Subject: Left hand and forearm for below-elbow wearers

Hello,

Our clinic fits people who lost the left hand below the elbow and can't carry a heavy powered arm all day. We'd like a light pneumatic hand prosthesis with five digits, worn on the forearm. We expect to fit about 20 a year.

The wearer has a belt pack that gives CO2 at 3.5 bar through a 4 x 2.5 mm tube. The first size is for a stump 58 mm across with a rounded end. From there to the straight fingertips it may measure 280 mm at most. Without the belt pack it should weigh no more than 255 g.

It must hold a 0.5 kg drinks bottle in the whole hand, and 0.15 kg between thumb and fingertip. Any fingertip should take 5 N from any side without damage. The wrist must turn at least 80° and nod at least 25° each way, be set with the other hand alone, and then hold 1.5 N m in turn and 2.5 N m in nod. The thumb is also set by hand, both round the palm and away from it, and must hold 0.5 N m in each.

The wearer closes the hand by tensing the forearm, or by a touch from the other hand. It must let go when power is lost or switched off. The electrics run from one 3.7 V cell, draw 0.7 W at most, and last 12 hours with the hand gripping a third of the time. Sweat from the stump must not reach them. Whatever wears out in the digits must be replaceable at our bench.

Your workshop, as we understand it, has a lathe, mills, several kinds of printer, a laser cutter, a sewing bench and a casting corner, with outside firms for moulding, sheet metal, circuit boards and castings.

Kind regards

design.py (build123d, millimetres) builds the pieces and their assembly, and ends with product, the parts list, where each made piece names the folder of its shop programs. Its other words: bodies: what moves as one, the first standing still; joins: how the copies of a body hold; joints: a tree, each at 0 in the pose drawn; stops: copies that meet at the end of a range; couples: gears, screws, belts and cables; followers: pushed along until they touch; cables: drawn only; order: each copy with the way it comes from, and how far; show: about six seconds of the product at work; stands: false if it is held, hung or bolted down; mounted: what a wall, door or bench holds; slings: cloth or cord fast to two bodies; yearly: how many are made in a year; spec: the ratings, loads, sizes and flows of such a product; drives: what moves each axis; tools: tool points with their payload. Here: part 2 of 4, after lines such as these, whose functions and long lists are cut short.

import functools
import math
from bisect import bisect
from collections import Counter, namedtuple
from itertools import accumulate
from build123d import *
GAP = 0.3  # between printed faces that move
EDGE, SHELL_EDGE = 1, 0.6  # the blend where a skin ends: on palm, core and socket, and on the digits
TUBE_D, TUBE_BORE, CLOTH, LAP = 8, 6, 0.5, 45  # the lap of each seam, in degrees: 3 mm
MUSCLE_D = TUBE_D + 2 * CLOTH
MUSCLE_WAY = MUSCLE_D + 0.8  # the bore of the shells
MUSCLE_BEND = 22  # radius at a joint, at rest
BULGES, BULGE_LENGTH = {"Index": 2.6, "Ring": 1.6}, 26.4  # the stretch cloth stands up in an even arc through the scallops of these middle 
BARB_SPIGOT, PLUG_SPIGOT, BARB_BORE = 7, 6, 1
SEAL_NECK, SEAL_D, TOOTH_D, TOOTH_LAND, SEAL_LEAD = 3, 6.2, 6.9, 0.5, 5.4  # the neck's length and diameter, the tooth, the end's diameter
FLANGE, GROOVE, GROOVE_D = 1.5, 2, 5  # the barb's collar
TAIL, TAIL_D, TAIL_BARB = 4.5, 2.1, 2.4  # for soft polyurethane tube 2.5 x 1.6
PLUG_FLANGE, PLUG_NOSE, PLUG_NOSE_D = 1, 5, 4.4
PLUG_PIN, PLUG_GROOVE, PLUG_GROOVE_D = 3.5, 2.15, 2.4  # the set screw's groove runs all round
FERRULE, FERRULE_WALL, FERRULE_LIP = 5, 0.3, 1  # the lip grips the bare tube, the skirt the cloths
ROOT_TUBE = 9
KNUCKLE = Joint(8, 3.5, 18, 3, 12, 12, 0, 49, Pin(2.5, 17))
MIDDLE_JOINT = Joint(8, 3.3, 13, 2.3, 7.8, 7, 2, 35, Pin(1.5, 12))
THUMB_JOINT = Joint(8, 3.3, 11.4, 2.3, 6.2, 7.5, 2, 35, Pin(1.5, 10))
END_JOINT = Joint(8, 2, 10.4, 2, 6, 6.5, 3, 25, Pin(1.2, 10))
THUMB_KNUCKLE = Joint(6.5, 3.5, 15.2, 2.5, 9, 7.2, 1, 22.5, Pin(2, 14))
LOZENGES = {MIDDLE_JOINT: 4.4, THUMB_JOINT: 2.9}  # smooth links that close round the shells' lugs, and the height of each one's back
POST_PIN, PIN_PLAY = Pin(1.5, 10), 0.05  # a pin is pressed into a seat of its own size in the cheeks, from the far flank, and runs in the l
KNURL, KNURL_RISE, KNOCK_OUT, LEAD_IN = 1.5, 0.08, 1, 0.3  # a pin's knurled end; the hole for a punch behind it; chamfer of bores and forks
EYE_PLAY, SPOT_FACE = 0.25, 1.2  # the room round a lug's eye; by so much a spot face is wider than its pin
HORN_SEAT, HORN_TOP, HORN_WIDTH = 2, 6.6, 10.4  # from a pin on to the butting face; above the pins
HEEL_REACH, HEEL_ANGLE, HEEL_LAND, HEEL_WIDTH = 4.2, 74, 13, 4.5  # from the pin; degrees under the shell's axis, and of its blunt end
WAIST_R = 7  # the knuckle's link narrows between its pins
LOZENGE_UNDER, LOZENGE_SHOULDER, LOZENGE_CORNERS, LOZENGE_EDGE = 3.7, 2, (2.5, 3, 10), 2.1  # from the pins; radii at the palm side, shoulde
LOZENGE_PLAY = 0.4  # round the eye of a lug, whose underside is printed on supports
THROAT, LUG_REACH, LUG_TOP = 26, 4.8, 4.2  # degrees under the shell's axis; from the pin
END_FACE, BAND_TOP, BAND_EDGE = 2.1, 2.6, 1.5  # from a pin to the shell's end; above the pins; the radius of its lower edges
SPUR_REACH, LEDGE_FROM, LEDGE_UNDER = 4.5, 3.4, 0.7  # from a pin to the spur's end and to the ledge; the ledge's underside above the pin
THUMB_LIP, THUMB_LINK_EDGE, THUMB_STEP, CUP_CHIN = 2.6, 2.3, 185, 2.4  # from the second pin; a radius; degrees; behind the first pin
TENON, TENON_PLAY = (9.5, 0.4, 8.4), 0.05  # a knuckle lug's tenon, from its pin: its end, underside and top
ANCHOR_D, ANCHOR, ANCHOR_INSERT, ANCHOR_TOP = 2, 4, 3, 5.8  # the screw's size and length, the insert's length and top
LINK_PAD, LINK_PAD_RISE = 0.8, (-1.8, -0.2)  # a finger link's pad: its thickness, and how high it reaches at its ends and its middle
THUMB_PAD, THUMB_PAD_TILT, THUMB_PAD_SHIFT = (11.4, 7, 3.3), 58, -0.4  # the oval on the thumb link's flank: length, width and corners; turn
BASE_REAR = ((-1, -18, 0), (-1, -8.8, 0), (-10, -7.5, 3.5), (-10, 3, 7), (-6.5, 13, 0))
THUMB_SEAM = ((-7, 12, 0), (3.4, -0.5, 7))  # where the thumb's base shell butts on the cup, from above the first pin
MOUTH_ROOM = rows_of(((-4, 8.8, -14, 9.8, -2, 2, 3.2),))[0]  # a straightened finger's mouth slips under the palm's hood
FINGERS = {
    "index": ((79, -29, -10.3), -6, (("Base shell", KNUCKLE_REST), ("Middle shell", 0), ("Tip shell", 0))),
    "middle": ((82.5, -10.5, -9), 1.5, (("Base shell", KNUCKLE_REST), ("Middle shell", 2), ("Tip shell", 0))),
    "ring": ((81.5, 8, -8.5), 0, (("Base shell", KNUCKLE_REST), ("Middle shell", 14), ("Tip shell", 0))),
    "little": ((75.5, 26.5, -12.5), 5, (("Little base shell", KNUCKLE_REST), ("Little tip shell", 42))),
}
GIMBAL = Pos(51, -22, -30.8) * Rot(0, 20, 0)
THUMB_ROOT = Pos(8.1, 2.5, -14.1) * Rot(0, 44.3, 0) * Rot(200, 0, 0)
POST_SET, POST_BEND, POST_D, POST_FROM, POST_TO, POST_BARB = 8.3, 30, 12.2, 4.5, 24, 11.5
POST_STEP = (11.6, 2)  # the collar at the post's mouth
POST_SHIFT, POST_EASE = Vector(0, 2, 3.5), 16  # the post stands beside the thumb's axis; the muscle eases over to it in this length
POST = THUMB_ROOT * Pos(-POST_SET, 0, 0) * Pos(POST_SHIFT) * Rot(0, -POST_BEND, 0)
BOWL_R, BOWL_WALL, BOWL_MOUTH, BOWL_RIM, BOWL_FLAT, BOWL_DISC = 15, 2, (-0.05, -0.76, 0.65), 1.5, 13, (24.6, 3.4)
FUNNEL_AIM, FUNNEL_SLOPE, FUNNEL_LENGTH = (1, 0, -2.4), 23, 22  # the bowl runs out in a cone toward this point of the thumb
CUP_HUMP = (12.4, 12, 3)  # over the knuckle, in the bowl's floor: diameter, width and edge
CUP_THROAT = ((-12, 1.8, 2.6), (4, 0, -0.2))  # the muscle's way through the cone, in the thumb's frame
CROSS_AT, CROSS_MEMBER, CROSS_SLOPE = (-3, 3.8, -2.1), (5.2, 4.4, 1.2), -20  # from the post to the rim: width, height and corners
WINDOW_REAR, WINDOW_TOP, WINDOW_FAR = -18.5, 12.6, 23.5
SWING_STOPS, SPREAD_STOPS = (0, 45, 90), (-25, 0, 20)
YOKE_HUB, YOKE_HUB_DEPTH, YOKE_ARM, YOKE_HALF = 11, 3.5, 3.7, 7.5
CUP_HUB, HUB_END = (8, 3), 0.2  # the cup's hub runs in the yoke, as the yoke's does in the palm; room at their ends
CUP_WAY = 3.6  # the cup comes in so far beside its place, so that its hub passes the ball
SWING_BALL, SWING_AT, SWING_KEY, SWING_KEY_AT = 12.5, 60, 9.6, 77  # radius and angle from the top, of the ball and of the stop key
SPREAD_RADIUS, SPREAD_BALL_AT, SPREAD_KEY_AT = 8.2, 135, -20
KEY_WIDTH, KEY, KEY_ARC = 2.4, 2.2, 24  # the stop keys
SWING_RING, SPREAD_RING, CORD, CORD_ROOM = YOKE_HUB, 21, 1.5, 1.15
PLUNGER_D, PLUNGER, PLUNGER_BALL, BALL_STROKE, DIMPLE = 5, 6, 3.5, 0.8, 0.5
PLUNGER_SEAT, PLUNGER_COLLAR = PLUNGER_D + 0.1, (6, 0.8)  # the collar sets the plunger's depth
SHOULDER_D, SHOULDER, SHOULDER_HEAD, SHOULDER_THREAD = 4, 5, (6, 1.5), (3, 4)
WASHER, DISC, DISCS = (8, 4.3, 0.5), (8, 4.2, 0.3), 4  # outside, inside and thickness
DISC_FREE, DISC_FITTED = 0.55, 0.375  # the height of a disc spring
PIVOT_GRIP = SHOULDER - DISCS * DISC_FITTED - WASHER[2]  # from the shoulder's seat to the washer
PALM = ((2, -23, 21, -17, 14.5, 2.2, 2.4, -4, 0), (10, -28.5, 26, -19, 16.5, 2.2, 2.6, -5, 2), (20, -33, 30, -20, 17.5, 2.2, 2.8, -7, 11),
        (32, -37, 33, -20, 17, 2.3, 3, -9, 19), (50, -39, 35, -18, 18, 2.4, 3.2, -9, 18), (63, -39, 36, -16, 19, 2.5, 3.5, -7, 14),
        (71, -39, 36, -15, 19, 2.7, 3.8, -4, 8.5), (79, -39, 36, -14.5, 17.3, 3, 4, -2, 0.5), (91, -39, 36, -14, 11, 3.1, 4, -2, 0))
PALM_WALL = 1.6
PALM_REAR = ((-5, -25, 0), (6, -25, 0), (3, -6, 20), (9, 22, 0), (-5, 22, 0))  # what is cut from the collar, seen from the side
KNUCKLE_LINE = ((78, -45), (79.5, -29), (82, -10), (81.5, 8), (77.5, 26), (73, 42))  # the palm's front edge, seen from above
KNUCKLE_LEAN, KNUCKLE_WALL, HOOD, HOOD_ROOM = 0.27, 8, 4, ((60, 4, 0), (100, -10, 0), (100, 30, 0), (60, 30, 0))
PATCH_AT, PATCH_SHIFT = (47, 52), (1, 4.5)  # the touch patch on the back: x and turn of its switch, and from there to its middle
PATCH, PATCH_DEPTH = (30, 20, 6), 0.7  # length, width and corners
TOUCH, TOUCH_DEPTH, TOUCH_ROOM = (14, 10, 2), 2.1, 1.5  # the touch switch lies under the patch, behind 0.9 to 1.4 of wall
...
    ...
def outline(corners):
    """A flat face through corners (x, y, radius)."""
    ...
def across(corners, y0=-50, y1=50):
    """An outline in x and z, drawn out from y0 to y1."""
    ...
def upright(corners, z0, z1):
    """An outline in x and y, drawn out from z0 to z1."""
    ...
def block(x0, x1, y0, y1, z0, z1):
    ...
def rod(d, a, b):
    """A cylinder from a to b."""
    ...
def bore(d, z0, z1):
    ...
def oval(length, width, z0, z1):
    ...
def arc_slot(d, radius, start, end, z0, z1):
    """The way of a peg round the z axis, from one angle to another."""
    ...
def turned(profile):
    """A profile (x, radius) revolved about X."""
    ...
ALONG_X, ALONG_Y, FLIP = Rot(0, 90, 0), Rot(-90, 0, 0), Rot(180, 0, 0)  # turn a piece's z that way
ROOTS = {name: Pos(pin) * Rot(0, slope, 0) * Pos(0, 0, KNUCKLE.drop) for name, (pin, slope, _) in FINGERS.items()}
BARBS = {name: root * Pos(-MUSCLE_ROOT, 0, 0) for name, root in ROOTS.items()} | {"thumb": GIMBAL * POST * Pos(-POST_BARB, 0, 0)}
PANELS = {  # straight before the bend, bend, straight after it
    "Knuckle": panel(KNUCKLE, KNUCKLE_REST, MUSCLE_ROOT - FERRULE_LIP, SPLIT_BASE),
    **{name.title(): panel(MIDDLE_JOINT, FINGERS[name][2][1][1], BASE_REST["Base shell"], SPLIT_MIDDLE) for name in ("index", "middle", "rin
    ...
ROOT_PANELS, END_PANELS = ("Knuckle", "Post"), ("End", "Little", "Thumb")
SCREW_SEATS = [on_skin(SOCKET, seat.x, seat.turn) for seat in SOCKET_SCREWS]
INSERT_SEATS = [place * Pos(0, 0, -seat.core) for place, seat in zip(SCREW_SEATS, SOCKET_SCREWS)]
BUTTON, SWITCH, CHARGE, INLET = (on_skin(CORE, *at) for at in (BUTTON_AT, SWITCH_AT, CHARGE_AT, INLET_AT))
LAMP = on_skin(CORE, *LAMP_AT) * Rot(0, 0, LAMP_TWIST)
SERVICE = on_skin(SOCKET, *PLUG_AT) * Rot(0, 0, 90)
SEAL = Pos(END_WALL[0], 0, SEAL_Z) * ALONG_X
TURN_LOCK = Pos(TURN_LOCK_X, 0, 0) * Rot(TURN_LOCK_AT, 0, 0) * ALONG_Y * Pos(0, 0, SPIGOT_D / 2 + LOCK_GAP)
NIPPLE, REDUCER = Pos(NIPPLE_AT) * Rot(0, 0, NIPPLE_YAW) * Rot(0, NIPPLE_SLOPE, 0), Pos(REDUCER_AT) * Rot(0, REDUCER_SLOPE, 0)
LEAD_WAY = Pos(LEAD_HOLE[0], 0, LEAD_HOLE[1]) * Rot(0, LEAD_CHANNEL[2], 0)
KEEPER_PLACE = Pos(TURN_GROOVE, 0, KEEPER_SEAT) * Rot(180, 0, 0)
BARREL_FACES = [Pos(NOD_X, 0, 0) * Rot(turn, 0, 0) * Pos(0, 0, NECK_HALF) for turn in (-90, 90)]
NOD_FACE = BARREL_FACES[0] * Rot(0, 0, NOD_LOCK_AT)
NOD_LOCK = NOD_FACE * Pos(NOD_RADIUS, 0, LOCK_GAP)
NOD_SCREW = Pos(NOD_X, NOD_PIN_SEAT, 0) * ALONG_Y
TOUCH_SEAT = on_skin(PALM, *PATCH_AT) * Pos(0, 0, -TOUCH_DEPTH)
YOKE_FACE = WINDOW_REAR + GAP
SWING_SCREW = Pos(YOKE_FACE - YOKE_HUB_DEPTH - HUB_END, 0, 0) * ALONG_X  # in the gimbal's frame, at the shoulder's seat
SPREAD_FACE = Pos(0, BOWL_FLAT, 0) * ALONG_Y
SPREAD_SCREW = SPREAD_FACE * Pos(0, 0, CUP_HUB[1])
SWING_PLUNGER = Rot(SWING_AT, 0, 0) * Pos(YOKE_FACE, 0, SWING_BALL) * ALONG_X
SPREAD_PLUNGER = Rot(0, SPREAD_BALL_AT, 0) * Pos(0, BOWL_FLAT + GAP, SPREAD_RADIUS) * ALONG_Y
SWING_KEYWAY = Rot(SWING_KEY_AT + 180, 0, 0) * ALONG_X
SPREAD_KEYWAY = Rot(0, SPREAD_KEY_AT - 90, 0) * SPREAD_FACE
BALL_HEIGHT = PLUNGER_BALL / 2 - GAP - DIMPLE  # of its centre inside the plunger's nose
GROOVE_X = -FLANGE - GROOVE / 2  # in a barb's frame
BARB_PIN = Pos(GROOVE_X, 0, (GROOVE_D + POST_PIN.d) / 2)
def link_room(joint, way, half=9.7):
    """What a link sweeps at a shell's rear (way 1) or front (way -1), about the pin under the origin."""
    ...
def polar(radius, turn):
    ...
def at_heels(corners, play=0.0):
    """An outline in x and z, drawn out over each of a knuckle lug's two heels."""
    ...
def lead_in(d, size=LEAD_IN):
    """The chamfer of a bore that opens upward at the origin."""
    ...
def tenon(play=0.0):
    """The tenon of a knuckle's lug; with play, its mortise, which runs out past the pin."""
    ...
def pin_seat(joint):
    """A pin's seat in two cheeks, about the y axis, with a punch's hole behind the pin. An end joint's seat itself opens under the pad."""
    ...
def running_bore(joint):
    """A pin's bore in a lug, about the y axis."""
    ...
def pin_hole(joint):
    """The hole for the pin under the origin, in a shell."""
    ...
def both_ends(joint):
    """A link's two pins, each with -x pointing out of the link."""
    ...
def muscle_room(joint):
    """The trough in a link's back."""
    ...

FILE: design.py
def make_knuckle_link():
    """The waisted, H-shaped link of a knuckle; origin on its first pin."""
    joint = KNUCKLE
    middle, r, eye = joint.pitch / 2, joint.radius, joint.lug_radius + EYE_PLAY
    high, ridge = math.sqrt((r + WAIST_R) ** 2 - middle ** 2), -middle * math.tan(math.radians(HEEL_ANGLE - joint.shut))
    with BuildPart() as horn:
        add(block(HORN_SEAT, joint.pitch - HORN_SEAT, -HORN_WIDTH / 2, HORN_WIDTH / 2, 1, HORN_TOP))
        fillet(horn.edges().filter_by(Axis.X).group_by(Axis.Z)[-1], 1)
    with BuildPart() as link:
        with BuildSketch(Plane.XZ):
            Polygon((0, 0), (middle, -high), (joint.pitch, 0), (middle, high), align=None)
            with Locations((0, 0), (joint.pitch, 0)):
                Circle(r)
            with Locations((middle, high), (middle, -high)):
                Circle(WAIST_R, mode=Mode.SUBTRACT)
        extrude(amount=joint.width / 2, both=True)
        fillet(link.faces().filter_by(Plane.XZ).edges(), r / 2)
        add(horn.part)
        with BuildSketch(Plane.XZ):  # the forks
            with Locations((0, 0), (joint.pitch, 0)):
                Circle(eye)
            with Locations((0.8 * joint.lug_radius - 5, -5), (joint.pitch - 0.8 * joint.lug_radius + 5, -5)):
                Rectangle(10, 10)
            with Locations((-5, 0), (joint.pitch + 5, 0)):
                Rectangle(10 + 2 * HORN_SEAT - 0.6, 2 * r + 1)
        extrude(amount=(joint.lug_width + GAP) / 2, both=True, mode=Mode.SUBTRACT)
        add(at_heels(((0, 0, 0), (middle, ridge, 0), (joint.pitch, 0, 0), (joint.pitch, -5, 0), (0, -5, 0)), GAP / 2), mode=Mode.SUBTRACT)
        add([Pos(x, 0, 0) * pin_seat(joint) for x in (0, joint.pitch)], mode=Mode.SUBTRACT)
    return link.part


def lozenge(joint, more=0.0):
    """The smooth outside of a middle joint's link, grown by so much."""
    rear, front, (under, shoulder, back) = -joint.radius, joint.pitch + joint.radius, LOZENGE_CORNERS
    with BuildPart() as form:
        with BuildSketch(Plane.XZ):
            add(outline(((rear, -LOZENGE_UNDER, under), (front, -LOZENGE_UNDER, under), (front, LOZENGE_SHOULDER, shoulder),
                         (joint.pitch / 2, LOZENGES[joint], back), (rear, LOZENGE_SHOULDER, shoulder))))
            if more:
                offset(amount=more)
        extrude(amount=joint.width / 2 + more, both=True)
        fillet(form.faces().filter_by(Plane.XZ).edges(), LOZENGE_EDGE + more)
    return form.part


def make_lozenge_link(joint):
    """A middle joint's link, closed on the palm side and, but for two punch holes, on the near flank, with a pocket for a lug at each end; origin on its first pin."""
    r, eye, lip = joint.lug_radius, joint.lug_radius + LOZENGE_PLAY, THROAT + joint.shut
    stop = [(Rot(0, joint.past, 0) * Pos(r, 0, z)).position for z in (0, 8)]
    with BuildPart() as pocket:
        with BuildSketch(Plane.XZ):
            Circle(eye)
            Polygon((0, -eye + 0.02), *((p.X, p.Z) for p in stop), (-8, 8), polar(8, 180 + lip), (-(eye - 0.02) / math.tan(math.radians(lip)), -eye + 0.02), align=None)
        extrude(amount=(joint.lug_width + GAP) / 2, both=True)
    with BuildPart() as link:
        add(lozenge(joint))
        add([end * pocket.part for end in both_ends(joint)], mode=Mode.SUBTRACT)
        add(muscle_room(joint), mode=Mode.SUBTRACT)
        add([Pos(x, 0, 0) * pin_seat(joint) for x in (0, joint.pitch)], mode=Mode.SUBTRACT)
    return link.part


def make_end_link():
    """A band between the shells, and a tongue with a spur into each; origin on its first pin."""
    joint = END_JOINT
    shell_end = block(-10, END_FACE, -10, 10, -10, 10)
    r, half, shut = joint.lug_radius, joint.lug_width / 2, math.radians(joint.shut)
    root = (LEDGE_FROM - GAP) * math.cos(shut) + LEDGE_UNDER * math.sin(shut)
    land = [(-x, LEDGE_UNDER / math.cos(shut) - x * math.tan(shut), 0) for x in (root, SPUR_REACH)]
    spur = across(((0, -r, 0), (*polar(r - 0.05, 135), 0), *land, (-SPUR_REACH, -r, 0)), -half, half)
    with BuildPart() as link:
        add(block(0, joint.pitch, -joint.width / 2, joint.width / 2, -joint.radius, BAND_TOP))
        fillet(link.edges().filter_by(Axis.X).group_by(Axis.Z)[0], BAND_EDGE)
        add([end * Rot(0, turn, 0) * shell_end for end in both_ends(joint) for turn in (joint.past, -joint.shut)], mode=Mode.SUBTRACT)
        add([end * ALONG_Y * bore(2 * (END_FACE + EYE_PLAY), -10, 10) for end in both_ends(joint)], mode=Mode.SUBTRACT)
        with BuildSketch(Plane.XZ):
            with Locations((joint.pitch / 2, 0)):
                SlotCenterToCenter(joint.pitch, 2 * r)
        extrude(amount=half, both=True)
        add([end * spur for end in both_ends(joint)])
        add(muscle_room(joint), mode=Mode.SUBTRACT)
        add([Pos(x, 0, 0) * running_bore(joint) for x in (0, joint.pitch)], mode=Mode.SUBTRACT)
    return link.part


def behind_step(turn, radius, half):
    """The corner behind and above the thumb's first pin, outside a radius and up from an angle."""
    return across(((0, 0, 0), (*polar(8, turn), 0), (-8, 8, 0), (0, 8, 0)), -half, half) - ALONG_Y * bore(2 * radius, -half, half)


def make_thumb_link():
    """The thumb's round knuckle, with a tongue that lies inside the base shell; origin on its first pin."""
    joint = THUMB_KNUCKLE
    r, eye, half = joint.radius, joint.lug_radius, joint.lug_width / 2
    lean = 90 - math.degrees(math.asin((r - eye) / joint.pitch))
    (x0, z0), (x1, z1) = polar(r, lean), polar(eye, lean)
    with BuildPart() as link:
        with BuildSketch(Plane.XZ):
            with BuildLine():
                ThreePointArc((x0, z0), (-r, 0), (x0, -z0))
                Line((x0, -z0), (joint.pitch + x1, -z1))
                ThreePointArc((joint.pitch + x1, -z1), (joint.pitch + eye, 0), (joint.pitch + x1, z1))
                Line((joint.pitch + x1, z1), (x0, z0))
            make_face()
        extrude(amount=half, both=True)
        fillet(link.faces().filter_by(Plane.XZ).edges(), THUMB_LINK_EDGE)
        add(Pos(joint.pitch, 0, 0) * Rot(0, joint.shut, 0) * block(-THUMB_LIP, 8, -10, 10, -8, -eye - GAP), mode=Mode.SUBTRACT)
        add([behind_step(THUMB_STEP, eye, 10), muscle_room(joint)], mode=Mode.SUBTRACT)
        add([Pos(x, 0, 0) * running_bore(joint) for x in (0, joint.pitch)], mode=Mode.SUBTRACT)
    return link.part


def make_link_pad():
    """The rubber sole of a finger's middle link."""
    joint, (ends, middle) = MIDDLE_JOINT, LINK_PAD_RISE
    slope = math.tan(math.radians(THROAT + joint.shut + 2))
    rear = ((-6 / slope, -6, 0), (ends / slope, ends, 1))
    with BuildPart() as pad:
        add(lozenge(joint, LINK_PAD))
        add(across((*rear, (joint.pitch / 2, middle, 8), *((joint.pitch - x, z, r) for x, z, r in reversed(rear)))), mode=Mode.INTERSECT)
        add(lozenge(joint), mode=Mode.SUBTRACT)
    return pad.part


THUMB_PAD_SEAT = Pos(THUMB_JOINT.pitch / 2, 0, 0) * Rot(-THUMB_PAD_TILT, 0, 0)  # in the link's frame


def make_thumb_link_pad():
    """The rubber oval on the near cheek of the thumb's end link; it looks along -z."""
    with BuildPart() as pad:
        with BuildSketch(Plane.XY.offset(-2)):
            with Locations((0, THUMB_PAD_SHIFT)):
                RectangleRounded(*THUMB_PAD)
        extrude(amount=-10)
        add(THUMB_PAD_SEAT.inverse() * lozenge(THUMB_JOINT, LINK_PAD), mode=Mode.INTERSECT)
        add(THUMB_PAD_SEAT.inverse() * lozenge(THUMB_JOINT), mode=Mode.SUBTRACT)
    return pad.part


# ======================================================================== muscles
def along_muscle(name, run):
    """The cross-section's plane, so far along the muscle from the middle of a panel's bend; both straights are equally inclined."""
    half = math.radians(PANELS[name][1] / 2)
    turn = max(-half, min(half, run / MUSCLE_BEND))
    centre = Pos(0, 0, -MUSCLE_BEND / math.cos(half))
    eased = (name == "Post") * (1 - math.cos(math.pi * max(0, min(1, (run + POST_FROM) / POST_EASE)))) / 2
    aside = Pos((Rot(0, POST_BEND / 2, 0) * Pos(-POST_SHIFT * eased)).position)
    return Plane(aside * centre * Rot(0, math.degrees(turn), 0) * Pos(run - turn * MUSCLE_BEND, 0, MUSCLE_BEND) * Location(Plane.YZ))


def panel_runs(name):
    """Where a panel's sections lie along it; they run on past both ends."""
    before, _, after = PANELS[name]
    count = round((before + after) / 2)
    return [-before - 2 + (before + after + 4) * k / count for k in range(count + 1)]


def bulge(name, run):
    return BULGES.get(name, 0) * max(0, 1 - (2 * run / BULGE_LENGTH) ** 2)


def stretch_section(rise):
    """An arch over the tube."""
    outer, inner = (Edge.make_spline([(d / 2 * math.cos(k * math.pi / 8), (d / 2 + rise) * math.sin(k * math.pi / 8)) for k in range(9)],
                                     [(0, 1, 0), (0, -1, 0)]) for d in (MUSCLE_D, TUBE_D))
    return Wire([outer, Edge.make_line(outer @ 1, inner @ 1), inner, Edge.make_line(inner @ 0, outer @ 0)])


def stiff_section():
    """A trough under the tube, whose edges step in and lap the stretch cloth from inside."""
    at = lambda r, turn: Vector(r * math.cos(math.radians(turn)), r * math.sin(math.radians(turn)))
    arc = lambda r, a, b: Edge.make_three_point_arc(at(r, a), at(r, (a + b) / 2), at(r, b))
    outer, middle, inner, step = MUSCLE_D / 2, TUBE_D / 2, TUBE_D / 2 - CLOTH, -14
    arcs = [arc(outer, -180, 0), arc(middle, 0, LAP), arc(inner, LAP, 0), arc(middle, step, -180 - step), arc(inner, 180, 180 - LAP), arc(middle, 180 - LAP, 180)]
    return Wire([edge for a, b in zip(arcs, arcs[1:] + arcs[:1]) for edge in (a, Edge.make_line(a @ 1, b @ 0))])


def make_cloth(name, side):
    """A panel of the stretch cloth (side 1, on the back) or of the stiff cloth (side -1)."""
    before, bend, after = PANELS[name]
    half = math.radians(bend / 2)
    short = MUSCLE_D / 2 * math.sin(half) * (side < 0)
    with BuildPart() as cloth:
        add(Solid.make_loft([along_muscle(name, run) * (stretch_section(bulge(name, run)) if side > 0 else stiff_section()) for run in panel_runs(name)]))
        add(block(short - before * math.cos(half), after * math.cos(half) - short, -10, 10, -30, 30), mode=Mode.INTERSECT)
        for run, is_end in ((-before, name in ROOT_PANELS), (after, name in END_PANELS)):
            if side < 0 and is_end:  # the laps are cut away under the ferrules
                add(along_muscle(name, run).location * block(-6, 6, -0.05, 6, -BARB_SPIGOT, BARB_SPIGOT), mode=Mode.SUBTRACT)
    return cloth.part


COLLAR = 2 * FLANGE + GROOVE


def spigot(length):
    """Corners (x, radius) of a spigot for the latex tube, from its flange on."""
    return (0, SEAL_D / 2), (SEAL_NECK, SEAL_D / 2), (SEAL_NECK, TOOTH_D / 2), (SEAL_NECK + TOOTH_LAND, TOOTH_D / 2), (length, SEAL_LEAD / 2)


def groove(middle, width, outer, floor):
    return (middle - width / 2, outer / 2), (middle - width / 2, floor / 2), (middle + width / 2, floor / 2), (middle + width / 2, outer / 2)


BARB_PROFILE = ((-COLLAR - TAIL, TAIL_D / 2 - 0.05), (-COLLAR - GROOVE, TAIL_BARB / 2), (-COLLAR - GROOVE, TAIL_D / 2), (-COLLAR, TAIL_D / 2),
                (-COLLAR, TUBE_D / 2), *groove(GROOVE_X, GROOVE, TUBE_D, GROOVE_D), (0, TUBE_D / 2), *spigot(BARB_SPIGOT))
PLUG_PROFILE = (*((-x, r) for x, r in reversed(spigot(PLUG_SPIGOT))), (0, TUBE_D / 2), (PLUG_FLANGE, TUBE_D / 2), (PLUG_FLANGE, PLUG_NOSE_D / 2),
                *groove(PLUG_PIN, PLUG_GROOVE, PLUG_NOSE_D, PLUG_GROOVE_D),
                (PLUG_FLANGE + PLUG_NOSE - 0.5, PLUG_NOSE_D / 2), (PLUG_FLANGE + PLUG_NOSE, PLUG_NOSE_D / 2 - 0.5))


def make_barb():
    """The muscle's inlet: hose tail, grooved collar and the spigot for the latex tube."""
    with BuildPart() as barb:
        with BuildSketch():
            Polygon((BARB_PROFILE[0][0], BARB_BORE / 2), *BARB_PROFILE, (BARB_SPIGOT, BARB_BORE / 2), align=None)
        revolve(axis=Axis.X)
    return barb.part


def make_plug():
    """The muscle's blind end, held in the fingertip by a set screw in its groove."""
    with BuildPart() as plug:
        with BuildSketch():
            Polygon((-PLUG_SPIGOT, 0), *PLUG_PROFILE, (PLUG_PROFILE[-1][0], 0), align=None)
        revolve(axis=Axis.X)
    return plug.part


def sleeve(outer, inner, x0, x1):
    return turned(((x0, inner / 2), (x0, outer / 2), (x1, outer / 2), (x1, inner / 2)))


def make_ferrule():
    outer = MUSCLE_D / 2 + FERRULE_WALL
    return turned(((0, TUBE_D / 2), (0, outer), (FERRULE, outer), (FERRULE, MUSCLE_D / 2), (FERRULE_LIP, MUSCLE_D / 2), (FERRULE_LIP, TUBE_D / 2)))


def make_tube_root():
    return sleeve(TUBE_D, TUBE_BORE, 0, ROOT_TUBE)


def make_tube_end():
    return sleeve(TUBE_D, TUBE_BORE, -PLUG_SPIGOT, 0)


# ======================================================================== thumb base
def dimple(plunger):
    return plunger * Pos(0, 0, BALL_HEIGHT) * Solid.make_sphere(PLUNGER_BALL / 2 + 0.02)


def keyway(radius, start, end, z0, z1):
    """The way of a stop key that turns from one angle to another: it runs free at its flanks, and meets the ends."""
    short = math.degrees((GAP - 0.06) / radius)
    return arc_slot(KEY_WIDTH + 2 * GAP, radius, start + short, end + KEY_ARC - short, z0, z1)


def insert_hole(size, length, depth):
    """For a heat-set insert whose top lies at the origin, and the screw beyond it."""
    return bore(size + 1, -length, 0) + bore(size + 0.2, -depth, 0)


def hub(d, length):
    """A hub whose chamfered end looks up at the origin."""
    return round_part(((-length, d / 2), (-LEAD_IN, d / 2), (0, d / 2 - LEAD_IN)))

def make_thumb_cup():
    """The open bowl that carries the thumb, with the post that holds its muscle; origin in the gimbal's centre."""
    mouth = Location(Plane((0, 0, 0), x_dir=Vector(0, 1, 0).cross(Vector(BOWL_MOUTH)), z_dir=BOWL_MOUTH))
    joint, pin, half = THUMB_KNUCKLE, THUMB_ROOT * Pos(0, 0, -THUMB_KNUCKLE.drop), (THUMB_KNUCKLE.lug_width + GAP) / 2
    top, front = THUMB_SEAM[0][1], THUMB_SEAM[1][0]
    under = -joint.drop - front
    with BuildPart() as funnel:
        with BuildSketch(Plane.XZ):
            with BuildLine():
                r, z = polar(BOWL_R, FUNNEL_SLOPE)
                ThreePointArc((0, -BOWL_R), (BOWL_R, 0), (r, z))
                Polyline((r, z), (r - (FUNNEL_LENGTH - z) * math.tan(math.radians(FUNNEL_SLOPE)), FUNNEL_LENGTH), (0, FUNNEL_LENGTH), (0, -BOWL_R))
            make_face()
        revolve(axis=Axis.Z)
    with BuildPart() as hump:
        add(ALONG_Y * bore(CUP_HUMP[0], -CUP_HUMP[1] / 2, CUP_HUMP[1] / 2))
        fillet(hump.edges().filter_by(GeomType.CIRCLE), CUP_HUMP[2])
    with BuildPart() as cross:
        with BuildSketch(Plane(Rot(0, CROSS_SLOPE, 0) * Pos(CROSS_AT) * Location(Plane.YZ))):
            RectangleRounded(*CROSS_MEMBER)
        extrude(amount=2 * BOWL_R)
    aim = (THUMB_ROOT * Pos(FUNNEL_AIM)).position
    with BuildPart() as cup:
        add(Plane((0, 0, 0), x_dir=aim.cross(Vector(BOWL_MOUTH)).cross(aim), z_dir=aim) * funnel.part)
        add([Solid.make_sphere(BOWL_R - BOWL_WALL) - pin * hump.part, mouth * bore(3 * BOWL_R, BOWL_RIM, 20)], mode=Mode.SUBTRACT)
        fillet([edge for face in cup.faces().filter_by(Plane(mouth)) for edge in face.outer_wire().edges()], EDGE)
        add(THUMB_ROOT * across((*THUMB_SEAM, (front, under, front), (-CUP_CHIN, under, 1), (-CUP_CHIN, -20, 0), (30, -20, 0), (30, top, 0))), mode=Mode.SUBTRACT)
        # far wall: a flat disc with the pivot's hub, the ring's rebate, the dimples and the stop key
        add(SPREAD_FACE * bore(2 * BOWL_R, GAP - CORD_ROOM, 5), mode=Mode.SUBTRACT)
        add([SPREAD_FACE * bore(BOWL_DISC[0], -BOWL_DISC[1], GAP - CORD_ROOM), SPREAD_FACE * bore(SPREAD_RING, -2, 0)])
        add(SPREAD_SCREW * hub(CUP_HUB[0], CUP_HUB[1] + 9))
        add(SPREAD_KEYWAY * arc_slot(KEY_WIDTH, SPREAD_RADIUS, 0, KEY_ARC, -1, KEY))
        add([Rot(0, -stop, 0) * dimple(SPREAD_PLUNGER) for stop in SPREAD_STOPS], mode=Mode.SUBTRACT)
        # post and cross member
        add((POST * rod(POST_D, (-POST_TO, 0, 0), (-POST_FROM - POST_STEP[1], 0, 0))) & Solid.make_sphere(BOWL_R))
        add(POST * rod(POST_STEP[0], (-POST_FROM - POST_STEP[1], 0, 0), (-POST_FROM, 0, 0)))
        add(cross.part & Solid.make_sphere(BOWL_R - 0.8))
        # the knuckle's notch, with the ledge that ends its closing, and the muscle's way
        barrel = ALONG_Y * bore(2 * (joint.radius + GAP), -half, half) - behind_step(THUMB_STEP - joint.shut, joint.lug_radius + EYE_PLAY, 10)
        add([pin * barrel, pin * block(-CUP_CHIN, 10, -half, half, -8, joint.drop), THUMB_ROOT * pin_hole(joint)], mode=Mode.SUBTRACT)
        add(THUMB_ROOT * rod(MUSCLE_WAY + 0.6, *CUP_THROAT), mode=Mode.SUBTRACT)
        add(POST * rod(MUSCLE_WAY, (-30, 0, 0), (0, 0, 0)), mode=Mode.SUBTRACT)  # with the cross pin driven out, a worn muscle leaves this way
        add(POST * Pos(-POST_BARB, 0, 0) * BARB_PIN * rod(POST_PIN.d, (0, -8, 0), (0, 8, 0)), mode=Mode.SUBTRACT)
        add(SPREAD_SCREW * insert_hole(*SHOULDER_THREAD, 5.5), mode=Mode.SUBTRACT)
    return cup.part


def make_thumb_yoke():
    """Swings in the ball of the thumb, and reaches round behind the cup; origin in the gimbal's centre."""
    arm = BOWL_FLAT + GAP
    with BuildPart() as yoke:
        with BuildSketch(Plane.YZ.offset(YOKE_FACE)):
            add(outline(((-11, -8.3, 3), (-3, -11, 4), (arm + YOKE_ARM, -YOKE_HALF, 0), (arm + YOKE_ARM, YOKE_HALF, 0), (-2, 6.4, 0), (-11, 6, 1))))
        extrude(amount=6.5)
        fillet([edge for edge in yoke.faces().sort_by(Axis.X)[-1].edges() if edge.center().Y < arm], SHELL_EDGE)
        add(SWING_PLUNGER * bore(PLUNGER_COLLAR[0] + 2.4, 0, 2.5))
        with Locations((0, 0, 0), (0, -CUP_WAY, 0)):
            Sphere(BOWL_R + 0.5, mode=Mode.SUBTRACT)
        add(SPREAD_FACE * bore(BOWL_DISC[0] + 1, -BOWL_DISC[1] - CUP_WAY, GAP), mode=Mode.SUBTRACT)
        add(block(YOKE_FACE, 0, arm, arm + YOKE_ARM, -YOKE_HALF, YOKE_HALF))
        add([SPREAD_FACE * bore(BOWL_DISC[0], GAP, GAP + YOKE_ARM), SPREAD_SCREW * bore(YOKE_HUB, 0, PIVOT_GRIP)])
        add(SWING_SCREW * Pos(0, 0, HUB_END) * FLIP * hub(YOKE_HUB, YOKE_HUB_DEPTH + 1))
        add([SPREAD_SCREW * bore(CUP_HUB[0] + GAP, -CUP_HUB[1], HUB_END), SPREAD_FACE * Pos(0, 0, GAP) * FLIP * lead_in(CUP_HUB[0] + GAP)], mode=Mode.SUBTRACT)
        add(SWING_KEYWAY * arc_slot(KEY_WIDTH, SWING_KEY, 0, KEY_ARC, YOKE_FACE - KEY, YOKE_FACE + 1))
        add([screw * bore(SHOULDER_D + 0.1, -1, 8) for screw in (SWING_SCREW, SPREAD_SCREW)], mode=Mode.SUBTRACT)
        add(SWING_SCREW * bore(WASHER[0] + 0.3, PIVOT_GRIP, 12), mode=Mode.SUBTRACT)
        seat = bore(PLUNGER_SEAT, 0, PLUNGER + 1) + bore(PLUNGER_COLLAR[0] + 0.1, -1, PLUNGER_COLLAR[1])
        add([plunger * seat for plunger in (SWING_PLUNGER, SPREAD_PLUNGER)], mode=Mode.SUBTRACT)
        add(SPREAD_KEYWAY * keyway(SPREAD_RADIUS, SPREAD_STOPS[0], SPREAD_STOPS[-1], 0, KEY + GAP), mode=Mode.SUBTRACT)
    return yoke.part


# ======================================================================== palm
def beyond_knuckles(back=0.0):
    """All that lies ahead of the palm's leaning front edge, set back by so much."""
    line = [Vector(x - back - 30 * KNUCKLE_LEAN, y, -30) for x, y in KNUCKLE_LINE]
    rim = [line[-1], Vector(130, line[-1].Y, -30), Vector(130, line[0].Y, -30), line[0]]
    face = Face(Wire([Edge.make_spline(line), *(Edge.make_line(a, b) for a, b in zip(rim, rim[1:]))]))
    return Solid.extrude(face, (60 * KNUCKLE_LEAN, 0, 60))


def thumb_window():
    return GIMBAL * block(WINDOW_REAR, 40, -30, WINDOW_FAR, -30, WINDOW_TOP)


def cradle():
    """Room for a barb's collar and the muscle beside it."""
    return rod(TUBE_D + 0.1, (-COLLAR - 1.6, 0, 0), (0, 0, 0)) + rod(MUSCLE_WAY + GAP, (0, 0, 0), (8, 0, 0))


def lock_seat(lock):
    """An indexing plunger's bore, and the spot face that stops its head."""
    seat = lock.d + LOCK_PLAY
    return bore(seat, -2, lock.length) + Pos(0, 0, lock.length) * lead_in(seat) + bore(lock.head + 0.6, lock.length, lock.length + 10)


def nut_slot():
    """For a nut under the origin that slides in from the rear, and the screw beyond it."""
    flat, corner = (NUT[0] + NUT_PLAY) / 2, (NUT[0] + NUT_PLAY) / math.sqrt(3)
    slot = ((-NOD_X, -flat, 0), (corner / 2, -flat, 0), (corner, 0, 0), (corner / 2, flat, 0), (-NOD_X, flat, 0))
    return upright(slot, -NUT[1] - NUT_PLAY, 0) + bore(SHOULDER_THREAD[0] + 0.4, -NUT_BOSS[1] - 1, 0)


def make_palm():
    """The back and flanks of the hand, with the knuckles' mortises, muscle seats, the thumb's wall and the wrist's cheeks."""
    cheek = NECK_HALF + GAP
    ear, ear_top = (MANIFOLD_AT[0] + MANIFOLD_EAR[0], MANIFOLD_AT[1]), MANIFOLD_AT[2] + MANIFOLD_EAR[2]
    lock = NOD_PLUNGER
    with BuildPart() as room:
        add(body(PALM, PALM_WALL))
        add(beyond_knuckles(KNUCKLE_WALL) - (beyond_knuckles(HOOD) & across(HOOD_ROOM)), mode=Mode.SUBTRACT)
        add([block(0, NOD_X + 5, -cheek - CHEEK, -cheek, -30, 30), block(0, NOD_X + 5, cheek, cheek + CHEEK, -30, 30),
             block(NOD_X, NOD_X + NOD_RADIUS + 4, cheek, cheek + CHEEK, -9, 30)], mode=Mode.SUBTRACT)
        add([NOD_SCREW * bore(NUT_BOSS[0], -NUT_BOSS[1], 1), block(0, NOD_X + NOD_RADIUS, cheek, 40, -5, 4.5)], mode=Mode.SUBTRACT)
        add([NOD_LOCK * bore(lock.d + 4, GAP - LOCK_GAP, 30), NOD_LOCK * bore(lock.head + 4, lock.length - 2, 30)], mode=Mode.SUBTRACT)
        add([block(*ends, NECK_HALF - SECTOR[1], cheek, *heights) for ends, heights in NOD_LEDGES], mode=Mode.SUBTRACT)
        add([GIMBAL * block(WINDOW_REAR - THUMB_WALL, WINDOW_REAR, -30, 11, -30, SWING_BALL + 3.5), Pos(0, GIMBAL.position.Y, 0) * block(10, 30, -WEB / 2, WEB / 2, -40, -21),
             GIMBAL * SWING_SCREW * bore(THUMB_BOSS[0], -THUMB_BOSS[1], 0)], mode=Mode.SUBTRACT)
        add([BARBS[name] * Pos(GROOVE_X, 0, 0) * block(-SEAT[0] / 2, SEAT[0] / 2, -width / 2, width / 2, 0, top)
             for name in FINGERS for width, top in ((SEAT[1], SEAT[2]), (WEB if name in HUNG else SEAT[1], 25))], mode=Mode.SUBTRACT)
        add([root * block(-TENON[0] - 1.2, -KNUCKLE.radius - 1, -7.5, 7.5, -KNUCKLE.drop - 1.5, -4) for root in ROOTS.values()], mode=Mode.SUBTRACT)
        add([Pos(*at) * block(-BOSS / 2, BOSS / 2, -4.5, 4.5, CLAMP_TOP, 30) for at in CLAMP_SCREWS], mode=Mode.SUBTRACT)
        add(Pos(*HATCH_POST) * block(-2.5, 2.5, -3, 3, HATCH_TOP, 30), mode=Mode.SUBTRACT)
        add([Pos(*at) * bore(BOSS, HATCH_TOP - 3, top) for at, top in zip(HATCH_SCREWS, (-2, 30))], mode=Mode.SUBTRACT)
        add(Pos(*ear) * bore(BOSS, ear_top, 30), mode=Mode.SUBTRACT)
        add(TOUCH_SEAT * block(-TOUCH[0] / 2, TOUCH[0] / 2, -TOUCH[1] / 2, TOUCH[1] / 2, 0, 3), mode=Mode.SUBTRACT)
    with BuildPart() as dish:
        for z, more in ((-6, -2.5), (2, 2.5)):
            with BuildSketch(Plane.XY.offset(z)):
                RectangleRounded(PATCH[0] + 2 * more, PATCH[1] + 2 * more, PATCH[2] + more)
        loft()
    with BuildPart() as palm:
        add(body(PALM))
        add([across(PALM_REAR), beyond_knuckles()], mode=Mode.SUBTRACT)
        fillet(rim_of(palm.part), EDGE)
        add(room.part, mode=Mode.SUBTRACT)
        add(thumb_window(), mode=Mode.SUBTRACT)
        add(upright(HATCH, -40, HATCH_TOP), mode=Mode.SUBTRACT)
        add(on_skin(PALM, *PATCH_AT) * Pos(*PATCH_SHIFT) * dish.part - body(PALM, PATCH_DEPTH), mode=Mode.SUBTRACT)
        add(TOUCH_SEAT * block(-TOUCH[0] / 2 - 1, TOUCH[0] / 2 + 0.2, -TOUCH[1] / 2 - 0.2, TOUCH[1] / 2 + 0.2, -TOUCH[2] - TOUCH_ROOM, 0), mode=Mode.SUBTRACT)
        add(upright(PALM_NOTCH, 5, 30), mode=Mode.SUBTRACT)
        # knuckles and the seats of the muscles
        add([root * link_room(KNUCKLE, -1, 9.4) for root in ROOTS.values()], mode=Mode.SUBTRACT)
        mouth = Solid.extrude(Face(section(MOUTH_ROOM)), (15, 0, 0)) & across([(x + KNUCKLE.pitch - GAP, z, r) for x, z, r in (*BASE_REAR, (9, 13, 0), (9, -18, 0))])
        add([root * mouth for root in ROOTS.values()], mode=Mode.SUBTRACT)
        add([root * tenon(TENON_PLAY) for root in ROOTS.values()], mode=Mode.SUBTRACT)
        add([root * rod(MUSCLE_WAY + 0.4, (-16, 0, 0), (12, 0, 0)) for root in ROOTS.values()], mode=Mode.SUBTRACT)
        add([BARBS[name] * cradle() for name in FINGERS], mode=Mode.SUBTRACT)
        # the thumb's pivot, three dimples, the stop key's way and the ring's seat
        add(GIMBAL * SWING_SCREW * bore(YOKE_HUB + GAP, 0, 5), mode=Mode.SUBTRACT)
        add([GIMBAL * SWING_SCREW * insert_hole(*SHOULDER_THREAD, 5.5), GIMBAL * ALONG_X * Pos(0, 0, YOKE_FACE - CORD_ROOM) * lead_in(YOKE_HUB + GAP)], mode=Mode.SUBTRACT)
        add([GIMBAL * Rot(-stop, 0, 0) * dimple(SWING_PLUNGER) for stop in SWING_STOPS], mode=Mode.SUBTRACT)
        add(GIMBAL * SWING_KEYWAY * keyway(SWING_KEY, -SWING_STOPS[-1], -SWING_STOPS[0], YOKE_FACE - KEY - GAP, YOKE_FACE), mode=Mode.SUBTRACT)
        add(GIMBAL * ALONG_X * bore(SWING_RING + 2 * CORD + 0.8, YOKE_FACE - CORD_ROOM, YOKE_FACE), mode=Mode.SUBTRACT)
        # the wrist's pin and lock
        add(NOD_FACE * arc_slot(SECTOR[0] + 0.25, NOD_RADIUS, 2 * NOD_STOPS[0], 2 * NOD_STOPS[-1], -SECTOR[1] - 1, GAP), mode=Mode.SUBTRACT)
        add(NOD_SCREW * (nut_slot() + bore(NOD_BORE, 0, NOD_PIN[1]) + bore(SHOULDER_HEAD[0] + 0.6, NOD_PIN[1] - 0.1, 60)), mode=Mode.SUBTRACT)
        add([NOD_SCREW * Pos(0, 0, z) * lead_in(NOD_BORE) for z in (-cheek - NOD_PIN_SEAT, NOD_PIN[1] - 0.1)], mode=Mode.SUBTRACT)
        add(NOD_LOCK * lock_seat(lock), mode=Mode.SUBTRACT)
        # pilot holes for the clamp, the hatch and the manifold
        add([Pos(*at, CLAMP_TOP) * bore(PILOT, 0, 8.5) for at in CLAMP_SCREWS], mode=Mode.SUBTRACT)
        add([Pos(*at, HATCH_TOP) * bore(PILOT, 0, 5.2) for at in HATCH_SCREWS], mode=Mode.SUBTRACT)
        add(Pos(*ear, ear_top) * bore(PILOT, 0, 5.8), mode=Mode.SUBTRACT)
    return palm.part


def make_palm_hatch():
    """Closes the palm side; its ribs take the push of what is held to the screws' bosses, a post and the far flank."""
    (x0, y0), (x1, y1) = HATCH_SCREWS
    with BuildPart() as ribs:
        with BuildSketch():
            SlotCenterPoint(((x0 + x1) / 2, (y0 + y1) / 2), (x1, y1), HATCH_RIB)
            with Locations(*[(x, 25) for x in HATCH_RIB_X]):
                Rectangle(HATCH_RIB, 47)
            with Locations(*HATCH_SCREWS):
                Circle(BOSS / 2 + 0.75)
            with Locations(HATCH_POST):
                Rectangle(6, 16)
        extrude(amount=-40)
    with BuildPart() as hatch:
        add(body(PALM))
        with BuildSketch(Plane.XY.offset(HATCH_TOP)):
            add(outline(HATCH))
            offset(amount=-0.2, kind=Kind.INTERSECTION)
        extrude(amount=-30, mode=Mode.INTERSECT)
        add(body(PALM, HATCH_WALL) - ribs.part, mode=Mode.SUBTRACT)
        add(thumb_window(), mode=Mode.SUBTRACT)
        add([Pos(*at) * (bore(CLEAR, -40, 0) + bore(COUNTERBORE, -40, HATCH_SEAT)) for at in HATCH_SCREWS], mode=Mode.SUBTRACT)
    return hatch.part


def make_muscle_clamp():
    """A bar with four saddles that hold the barbs in their seats."""
    seats = [(BARBS[name] * Pos(GROOVE_X, 0, 0)).position for name in FINGERS]
    with BuildPart() as clamp:
        with BuildSketch(Plane.XY.offset(CLAMP_TOP - CLAMP_THICK)):
            for a, b in zip(seats, seats[1:]):
                SlotCenterPoint(((a.X + b.X) / 2, (a.Y + b.Y) / 2), (b.X, b.Y), SEAT[0])
        extrude(amount=CLAMP_THICK)
        for seat in seats:
            with Locations((seat.X, seat.Y, CLAMP_TOP - CLAMP_THICK)):
                Box(COLLAR, TUBE_D, seat.Z - 2 - CLAMP_TOP + CLAMP_THICK, align=(Align.CENTER, Align.CENTER, Align.MIN))
        rib = sleeve(TUBE_D + 2, GROOVE_D + 0.1, GROOVE_X - GROOVE / 2 + 0.25, GROOVE_X + GROOVE / 2 - 0.25)
        add([BARBS[name] * (cradle() - rib) for name in FINGERS], mode=Mode.SUBTRACT)
        add([Pos(*at) * (bore(CLEAR, CLAMP_SEAT, CLAMP_TOP) + bore(COUNTERBORE, -20, CLAMP_SEAT)) for at in CLAMP_SCREWS], mode=Mode.SUBTRACT)
    return clamp.part


# ======================================================================== wrist
def ring_groove(inside):
    """A groove for an O-ring in a face that looks up at the origin."""
    mean = inside + CORD
    return bore(mean + RING_GROOVE, GAP - CORD_ROOM, 1) - bore(mean - RING_GROOVE, -2, 2)


def make_wrist_neck():
    """A hollow spigot with index holes and grooves, the round neck with its crest, and the barrel and index sector that the palm nods on."""
    flange_d, flange = NECK_FLANGE
    face = BULKHEAD + 0.2
    with BuildPart() as neck:
        with BuildSketch():
            Polygon((SPIGOT_END, 0), (SPIGOT_END, SPIGOT_D / 2 - 0.4), (SPIGOT_END + 0.4, SPIGOT_D / 2), (face, SPIGOT_D / 2), (face, flange_d / 2),
                    (face + flange, flange_d / 2), (face + flange, 0), align=None)
        revolve(axis=Axis.X)
        add(body(NECK))
        r, edge = BARREL_R, NECK_HALF - 0.5
        add(Pos(NOD_X, 0, 0) * ALONG_Y * round_part(((-NECK_HALF, r - 0.5), (-edge, r), (edge, r), (NECK_HALF, r - 0.5))))
        add(body(CREST))
        add(Pos(TEE_AT) * (bore(TEE_STEM[0] + 0.1, -TEE_AT[2], 0) + Solid.make_sphere(CONNECTOR_R + 0.05)), mode=Mode.SUBTRACT)
        add(Pos(*NIPPLE_AT[:2]) * block(-1.6, 1.6, -1.8, 1.8, BARREL_R - 1.5, NIPPLE_AT[2] - 1))
        add(NIPPLE * rod(2 * CONNECTOR_R + 0.1, (-5, 0, 0), (5, 0, 0)), mode=Mode.SUBTRACT)
        width, bed, _ = LEAD_CHANNEL
        add([LEAD_WAY * rod(LEAD_HOLE[2], (0, 0, 0), (0, -20, 0)), LEAD_WAY * block(0, 10, -20, -bed, -width / 2, width / 2)], mode=Mode.SUBTRACT)
        add([NOD_FACE * arc_slot(SECTOR[0], radius, NOD_STOPS[0], NOD_STOPS[-1], -SECTOR[1], 0) for radius in (BARREL_R, NOD_RADIUS)])
        nod_hole, turn_hole = (lock.pin + LOCK_PLAY for lock in (NOD_PLUNGER, TURN_PLUNGER))
        add([NOD_FACE * Rot(0, 0, stop) * Pos(NOD_RADIUS, 0, 0) * (bore(nod_hole, -SECTOR[1] - 1, 0) + lead_in(nod_hole)) for stop in NOD_STOPS], mode=Mode.SUBTRACT)
        add([NOD_FACE * bore(NOD_BORE, -30, 1), NOD_FACE * lead_in(NOD_BORE), *(flank * ring_groove(NOD_RING) for flank in BARREL_FACES)], mode=Mode.SUBTRACT)
        add(rod(SPIGOT_BORE, (SPIGOT_END, 0, 0), (NOD_X - 6, 0, 0)), mode=Mode.SUBTRACT)
        add([Rot(stop, 0, 0) * TURN_LOCK * bore(turn_hole, -TURN_PLUNGER.stroke - 3, 1) for stop in TURN_STOPS], mode=Mode.SUBTRACT)
        add([sleeve(SPIGOT_D + 2, BEARING_D - 2 * CORD_ROOM, x - RING_GROOVE / 2, x + RING_GROOVE / 2) for x in SPIGOT_RINGS_X], mode=Mode.SUBTRACT)
        floor = -KEEPER_SEAT - KEEPER - 0.4
        add(sleeve(SPIGOT_D + 2, 2 * floor, TURN_GROOVE - 1.6, TURN_GROOVE + 1.6) & block(-30, 0, -12, 12, -12, 1.55), mode=Mode.SUBTRACT)
    return neck.part

def make_wrist_core():
    """The forearm's end: the neck's bearing, the room for board, cell and valve, and the hood over the wrist."""
    with BuildPart() as room:
        add(body(CORE, CORE_WALL))
        add(block(BULKHEAD - BULKHEAD_WALL, BULKHEAD, -30, 30, -30, 30), mode=Mode.SUBTRACT)
        add(rod(BEARING_D + 4, (SPIGOT_END, 0, 0), (BULKHEAD - 1, 0, 0)), mode=Mode.SUBTRACT)
        add(block(SPIGOT_END + 1, BULKHEAD - 1, -4.2, 4.2, -30, 0), mode=Mode.SUBTRACT)
        add(block(TROUGH[0] - 2, 5, -30, 30, TROUGH[3] - CORE_WALL, 30), mode=Mode.SUBTRACT)
        add(TURN_LOCK * bore(TURN_PLUNGER.head + 3, -3, 20), mode=Mode.SUBTRACT)
        add([seat * bore(6.5, -5.2, 2) for seat in INSERT_SEATS], mode=Mode.SUBTRACT)
        for y, z in LID_SCREWS:  # a boss, ribbed to the wall
            add(Pos(CORE_REAR, y, z) * (rod(BOSS, (-1, 0, 0), (7, 0, 0)) + block(-1, 7, -2, 2, min(0, z), max(0, z))), mode=Mode.SUBTRACT)
        add([LAMP * bore(8.5, -5.3, 0), BUTTON * bore(BUTTON_D + 3, -3.5, 0), INLET * (bore(INLET_D + 3.2, -4.5, 0) + bore(INLET_D + 5, -2, 0)),
             SWITCH * block(-5.5, 8, -3, 3, -2.5, 0), CHARGE * bore(CHARGE_PORT[2] + 2.4, -3, 0)], mode=Mode.SUBTRACT)
    with BuildPart() as core:
        add(body(CORE))
        add(block(CORE_REAR, CORE_FRONT, -40, 40, -40, 40), mode=Mode.INTERSECT)
        fillet(core.faces().sort_by(Axis.X)[-1].edges(), EDGE)
        seam, width, deep = CORE_SEAM
        add(block(seam - width / 2, seam + width / 2, -40, 40, -40, 40) - body(CORE, deep), mode=Mode.SUBTRACT)
        add(room.part, mode=Mode.SUBTRACT)
        add(rod(BEARING_D, (SPIGOT_END - 1, 0, 0), (BULKHEAD + 1, 0, 0)), mode=Mode.SUBTRACT)
        add(Pos(BULKHEAD, 0, 0) * ALONG_X * lead_in(BEARING_D, 0.6), mode=Mode.SUBTRACT)
        add(rod(NECK_FLANGE[0] + 2, (BULKHEAD, 0, 0), (0, 0, 0)), mode=Mode.SUBTRACT)
        add(block(TROUGH[0], 0, *TROUGH[1:], 30), mode=Mode.SUBTRACT)
        add(Pos(SILENCER_AT) * rod(SILENCER[0] + 0.1, (-SILENCER[1] / 2 - 0.2, 0, 0), (10, 0, 0)), mode=Mode.SUBTRACT)
        add(Pos(SILENCER_AT) * rod(3.2, (-18, 0, -3.6), (-8, 0, 0.4)), mode=Mode.SUBTRACT)  # for the exhaust tube
        add(TURN_LOCK * lock_seat(TURN_PLUNGER), mode=Mode.SUBTRACT)
        add(KEEPER_PLACE * (insert_hole(3, 4, 8) + bore(6.2, 0, 10)), mode=Mode.SUBTRACT)
        add([seat * (insert_hole(2, 4, 6) + bore(3, 0, 1)) for seat in INSERT_SEATS], mode=Mode.SUBTRACT)
        add([rod(PILOT, (CORE_REAR, y, z), (CORE_REAR + 6, y, z)) for y, z in LID_SCREWS], mode=Mode.SUBTRACT)
        add(LAMP * (oval(LAMP_WINDOW[0] + 0.2, LAMP_WINDOW[1] + 0.2, -LAMP_WINDOW[2], 2) + bore(3.1, -8, 0)), mode=Mode.SUBTRACT)
        add(BUTTON * (bore(BUTTON_D + 0.1, -8, 0) + bore(BUTTON_CAP + 0.2, -0.4, 2)), mode=Mode.SUBTRACT)
        add(INLET * (bore(INLET_D + 0.1, -8, 0) + bore(INLET_D + 2.4, -0.5, 10)), mode=Mode.SUBTRACT)
        add(SWITCH * block(-SWITCH_BODY[0] / 2 - 0.05, SWITCH_BODY[0] / 2 + 0.05, -SWITCH_BODY[1] / 2 - 0.05, SWITCH_BODY[1] / 2 + 0.05, -8, 2), mode=Mode.SUBTRACT)
        add(SERVICE * bore(3, -9, 0), mode=Mode.SUBTRACT)
        add(CHARGE * (bore(CHARGE_PORT[0] + 0.1, -5, 0) + bore(CHARGE_PORT[2] + 0.2, -CHARGE_PORT[3] - 0.2, 1)), mode=Mode.SUBTRACT)
    return core.part


def make_core_lid():
    """Closes the core's rear end, and carries board, cell and valve on its shelf."""
    front, half, under, top = SHELF
    with BuildPart() as lid:
        add(body(CORE))
        add(block(CORE_REAR - LID, CORE_REAR, -40, 40, -40, 40), mode=Mode.INTERSECT)
        add(upright(((CORE_REAR - 1, -half, 0), (front, -half, 2), (front, half / 2, 1),
                     (front - 12, half / 2, 1), (front - 12, half, 2), (CORE_REAR - 1, half, 0)), under, top))
        with BuildSketch(Plane.XY.offset(under)):  # fences keep the valve's screws and the lamp's leads off the cell
            with Locations((CORE_REAR + 11, CELL_AT[1])), GridLocations(0, CELL[1] + FENCE[0] + 0.4, 1, 2):
                Rectangle(23, FENCE[0])
        extrude(amount=-FENCE[1])
        with Locations(*[(BOARD_AT[0] + x, BOARD_AT[1] + y, top) for x, y in BOARD_HOLES]):
            Cylinder(2.5, BOARD_AT[2] - top, align=(Align.CENTER, Align.CENTER, Align.MIN))
        with Locations(*[(BOARD_AT[0] + x, BOARD_AT[1] + y, BOARD_AT[2]) for x, y in BOARD_HOLES]):
            Hole(PILOT / 2, 5.7)
        with Locations(*[(VALVE_AT[0] + x, VALVE_AT[1], top) for x in VALVE_SCREWS]):
            Hole(1.1)
        with BuildSketch(Plane.YZ.offset(CORE_REAR - LID)):
            with Locations(*LID_SCREWS):
                Circle(CLEAR / 2)
            with Locations((BOARD_AT[1] + SENSOR_SOCKET_Y, BOARD_AT[2] + BOARD[2] + 1.5)):
                RectangleRounded(*LID_WINDOW, 1)
        extrude(amount=LID, mode=Mode.SUBTRACT)
    return lid.part


def make_lamp_window():
    """A thin blue pane where the lamp shines through the wall."""
    with BuildPart() as pane:
        with BuildSketch():
            Ellipse(LAMP_WINDOW[0] / 2, LAMP_WINDOW[1] / 2)
        extrude(amount=LAMP_WINDOW[2])
    return pane.part


def make_board():
    with BuildPart() as board:
        with BuildSketch():
            RectangleRounded(*BOARD[:2], BOARD_R)
            with Locations(*BOARD_HOLES):
                Circle(BOARD_HOLE / 2, mode=Mode.SUBTRACT)
        extrude(amount=BOARD[2])
    return board.part


# ======================================================================== socket and cuff
def make_socket():
    """A closed cup with two leaves that the cuff draws onto the stump, and three tongues screwed to the core."""
    with BuildPart() as lands:  # they guide the core to its stop, and carry its screws
        for place, seat in zip(SCREW_SEATS, SOCKET_SCREWS):
            add(place * bore(LAND, -seat.core - 1, 0))
            if seat.x < BUTTON_AT[0]:
                add(Pos(0, 0, CORE[0][7]) * Rot(90 - seat.turn, 0, 0) * block(END_WALL[0], seat.x, -0.9, 0.9, 16, 40))
        add(body(CORE, -CORE_PLAY) & block(CORE_REAR - LID, 0, -40, 40, -40, 40), mode=Mode.SUBTRACT)
    with BuildPart() as socket:
        add(body(SOCKET))
        add([across(SOCKET_REAR), across(SOCKET_FRONT)], mode=Mode.SUBTRACT)
        fillet(rim_of(socket.part), EDGE)
        add(body(SOCKET, SOCKET_WALL) - block(*END_WALL, -40, 40, -40, 40) - lands.part, mode=Mode.SUBTRACT)
        add(upright(SOCKET_NOTCH, 15, 30), mode=Mode.SUBTRACT)
        add([upright([(x, side * y, 0) for x, y in (*SOCKET_KEEL, (0, 25))], -22, -15) for side in (1, -1)], mode=Mode.SUBTRACT)
        for place, seat in zip(SCREW_SEATS, SOCKET_SCREWS):
            cone = -seat.sunk - SOCKET_HEAD[1]
            add(place * round_part(((-7, 1.1), (cone + 0.1, 1.1), (cone + 1.1, 2.1), (1, 2.1))), mode=Mode.SUBTRACT)
        add(SERVICE * oval(PLUG[0] + 0.2, PLUG[1] + 0.2, -4, 1), mode=Mode.SUBTRACT)
        with BuildSketch(Plane(BUTTON).offset(-1)):  # open toward the hand, as the switch's slot is
            SlotCenterPoint((20, 0), (0, 0), BUTTON_CAP + 1)
        extrude(amount=8, mode=Mode.SUBTRACT)
        with BuildSketch(Plane(SWITCH).offset(-1)):
            with Locations((1.5, 0)):
                SlotOverall(*SWITCH_SLOT)
        extrude(amount=7, mode=Mode.SUBTRACT)
        add(CHARGE * bore(CHARGE_PORT[2] + 2, 0, 8), mode=Mode.SUBTRACT)
        # the sensor's pocket, and the way of its lead
        add(block(SENSOR_X - SENSOR[0] / 2 - 0.2, SENSOR_X + SENSOR[0] / 2 + 0.2, -SENSOR[1] / 2 - 0.2, SENSOR[1] / 2 + 0.2, 30, SENSOR_FLOOR), mode=Mode.SUBTRACT)
        add(body(SOCKET, SOCKET_WALL - LEAD_GROOVE[1]) & block(SENSOR_X, END_WALL[0] - 4, -LEAD_GROOVE[0] / 2, LEAD_GROOVE[0] / 2, 20, 40), mode=Mode.SUBTRACT)
        add(SEAL * bore(LEAD_SEAL[0], -1, 3), mode=Mode.SUBTRACT)
    return socket.part


def make_service_plug():
    with BuildPart() as plug:
        with BuildSketch():
            Ellipse(PLUG[0] / 2, PLUG[1] / 2)
        extrude(amount=SOCKET_WALL)
        chamfer(plug.edges().sort_by(Axis.Z)[-1], 0.3)
    return plug.part


def flat_pattern(name):
    """A cuff piece as cut: x along the arm, y round it from its first edge."""
    radius, thick, corners = WRAPS[name]
    first = max(turn for _, turn, _ in corners)
    return outline([(x, math.radians(first - turn) * (radius + thick / 2), r) for x, turn, r in corners]), first


def make_wrap(name):
    """A piece of the cuff or liner, laid round the socket's axis."""
    radius, thick, corners = WRAPS[name]
    flat, first = flat_pattern(name)
    span = first - min(turn for _, turn, _ in corners)

    def laid_on(point, r):
        turn = math.radians(first) - point.Y / (radius + thick / 2)
        return Vector(point.X, -r * math.cos(turn), r * math.sin(turn))

    def rim(edge, r):
        steps = 4 + int(edge.length / 3)
        return Edge.make_spline([laid_on(edge @ (k / steps), r) for k in range(steps + 1)])

    knife = Shell([Face.make_surface_from_curves(rim(edge, radius - 1), rim(edge, radius + thick + 1)) for edge in flat.outer_wire().edges()])
    with BuildPart() as wrap:
        with BuildSketch(Plane(Rot(180 - first - 3, 0, 0))):
            with Locations((-140, radius + thick / 2)):
                Rectangle(120, thick)
        revolve(axis=Axis.X, revolution_arc=span + 6)
    return min(wrap.part.solid().split(knife, keep=Keep.ALL), key=lambda piece: piece.bounding_box().size.X)


def make_sensor_spacer():
    """The broad foam pad round the sensor, which keeps it off the skin."""
    with BuildPart() as spacer:
        add(make_wrap("Sensor spacer"))
        with BuildSketch(Plane.XY.offset(SOCKET_R)):
            with Locations((SENSOR_X, 0)):
                RectangleRounded(*SPACER_WINDOW, 1)
        extrude(amount=-10, mode=Mode.SUBTRACT)
    return spacer.part


# ======================================================================== bought parts
def round_part(profile):
    """A profile (z, radius) revolved about Z, closed on the axis."""
    with BuildPart() as piece:
        with BuildSketch(Plane.XZ):
            Polygon((0, profile[0][0]), *((r, z) for z, r in profile), (0, profile[-1][0]), align=None)
        revolve(axis=Axis.Z)
    return piece.part


def make_pin(pin):
    """A hinge pin; its knurled end, on top, bites into the cheek that it enters by."""
    r, knurl, length = pin.d / 2, (pin.d + KNURL_RISE) / 2, pin.length
    return round_part(((0, r - 0.15), (0.2, r), (length - KNURL - 0.2, r), (length - KNURL, knurl), (length, knurl)))


def make_screw(shank, recess):
    """A screw from its profile, with the cross recess or hexagon socket in its head."""
    top = shank[-1][0]
    with BuildPart() as screw:
        add(round_part(shank))
        with BuildSketch(Plane.XY.offset(top)):
            if recess:
                RegularPolygon(recess / 2, 6, major_radius=False)
            else:
                Rectangle(2.2, 0.55)
                Rectangle(0.55, 2.2)
        extrude(amount=-0.9, mode=Mode.SUBTRACT)
    return screw.part


def make_tapping_screw(length):
    return make_screw(((-length, 0.2), (1.8 - length, 1.1), (0, 1.1), (0, 2.1), (1.1, 2.1), (1.8, 1.4)), 0)


def make_socket_screw():
    head, high = SOCKET_HEAD
    return make_screw(((-SOCKET_SCREW, 0.8), (0.2 - SOCKET_SCREW, 1), (-high, 1), (head / 2 - 1 - high, head / 2), (0, head / 2)), 0)


def make_valve_screw():
    return make_screw(((-6, 0.8), (-5.8, 1), (0, 1), (0, 2), (0.7, 2), (1.6, 1.2)), 0)


def make_anchor_screw():
    return make_screw(((-ANCHOR, 0.75), (0.25 - ANCHOR, ANCHOR_D / 2), (0, ANCHOR_D / 2)), 0.9)


def make_keeper_screw():
    return make_screw(((-KEEPER, 1.2), (0.3 - KEEPER, 1.5), (0, 1.5), (0, 2.85), (0.3, 2.85), (1.1, 2.2), (1.65, 1.3)), 2)


def make_shoulder_screw(d, shoulder):
    (head, high), (thread, length) = SHOULDER_HEAD, SHOULDER_THREAD
    return make_screw(((-length, thread / 2 - 0.3), (0.3 - length, thread / 2), (0, thread / 2), (0, d / 2 - 0.1), (0.1, d / 2), (shoulder, d / 2),
                       (shoulder, head / 2), (shoulder + high, head / 2)), 2)


def make_washer():
    with BuildPart() as washer:
        add(bore(WASHER[0], 0, WASHER[2]))
        Hole(WASHER[1] / 2)
    return washer.part


def make_disc_spring():
    """As fitted, its small end up."""
    outer, inner, thick = DISC[0] / 2, DISC[1] / 2, DISC[2]
    with BuildPart() as disc:
        with BuildSketch(Plane.XZ):
            Polygon((outer, 0), (outer, thick), (inner, DISC_FITTED), (inner, DISC_FITTED - thick), align=None)
        revolve(axis=Axis.Z)
    return disc.part
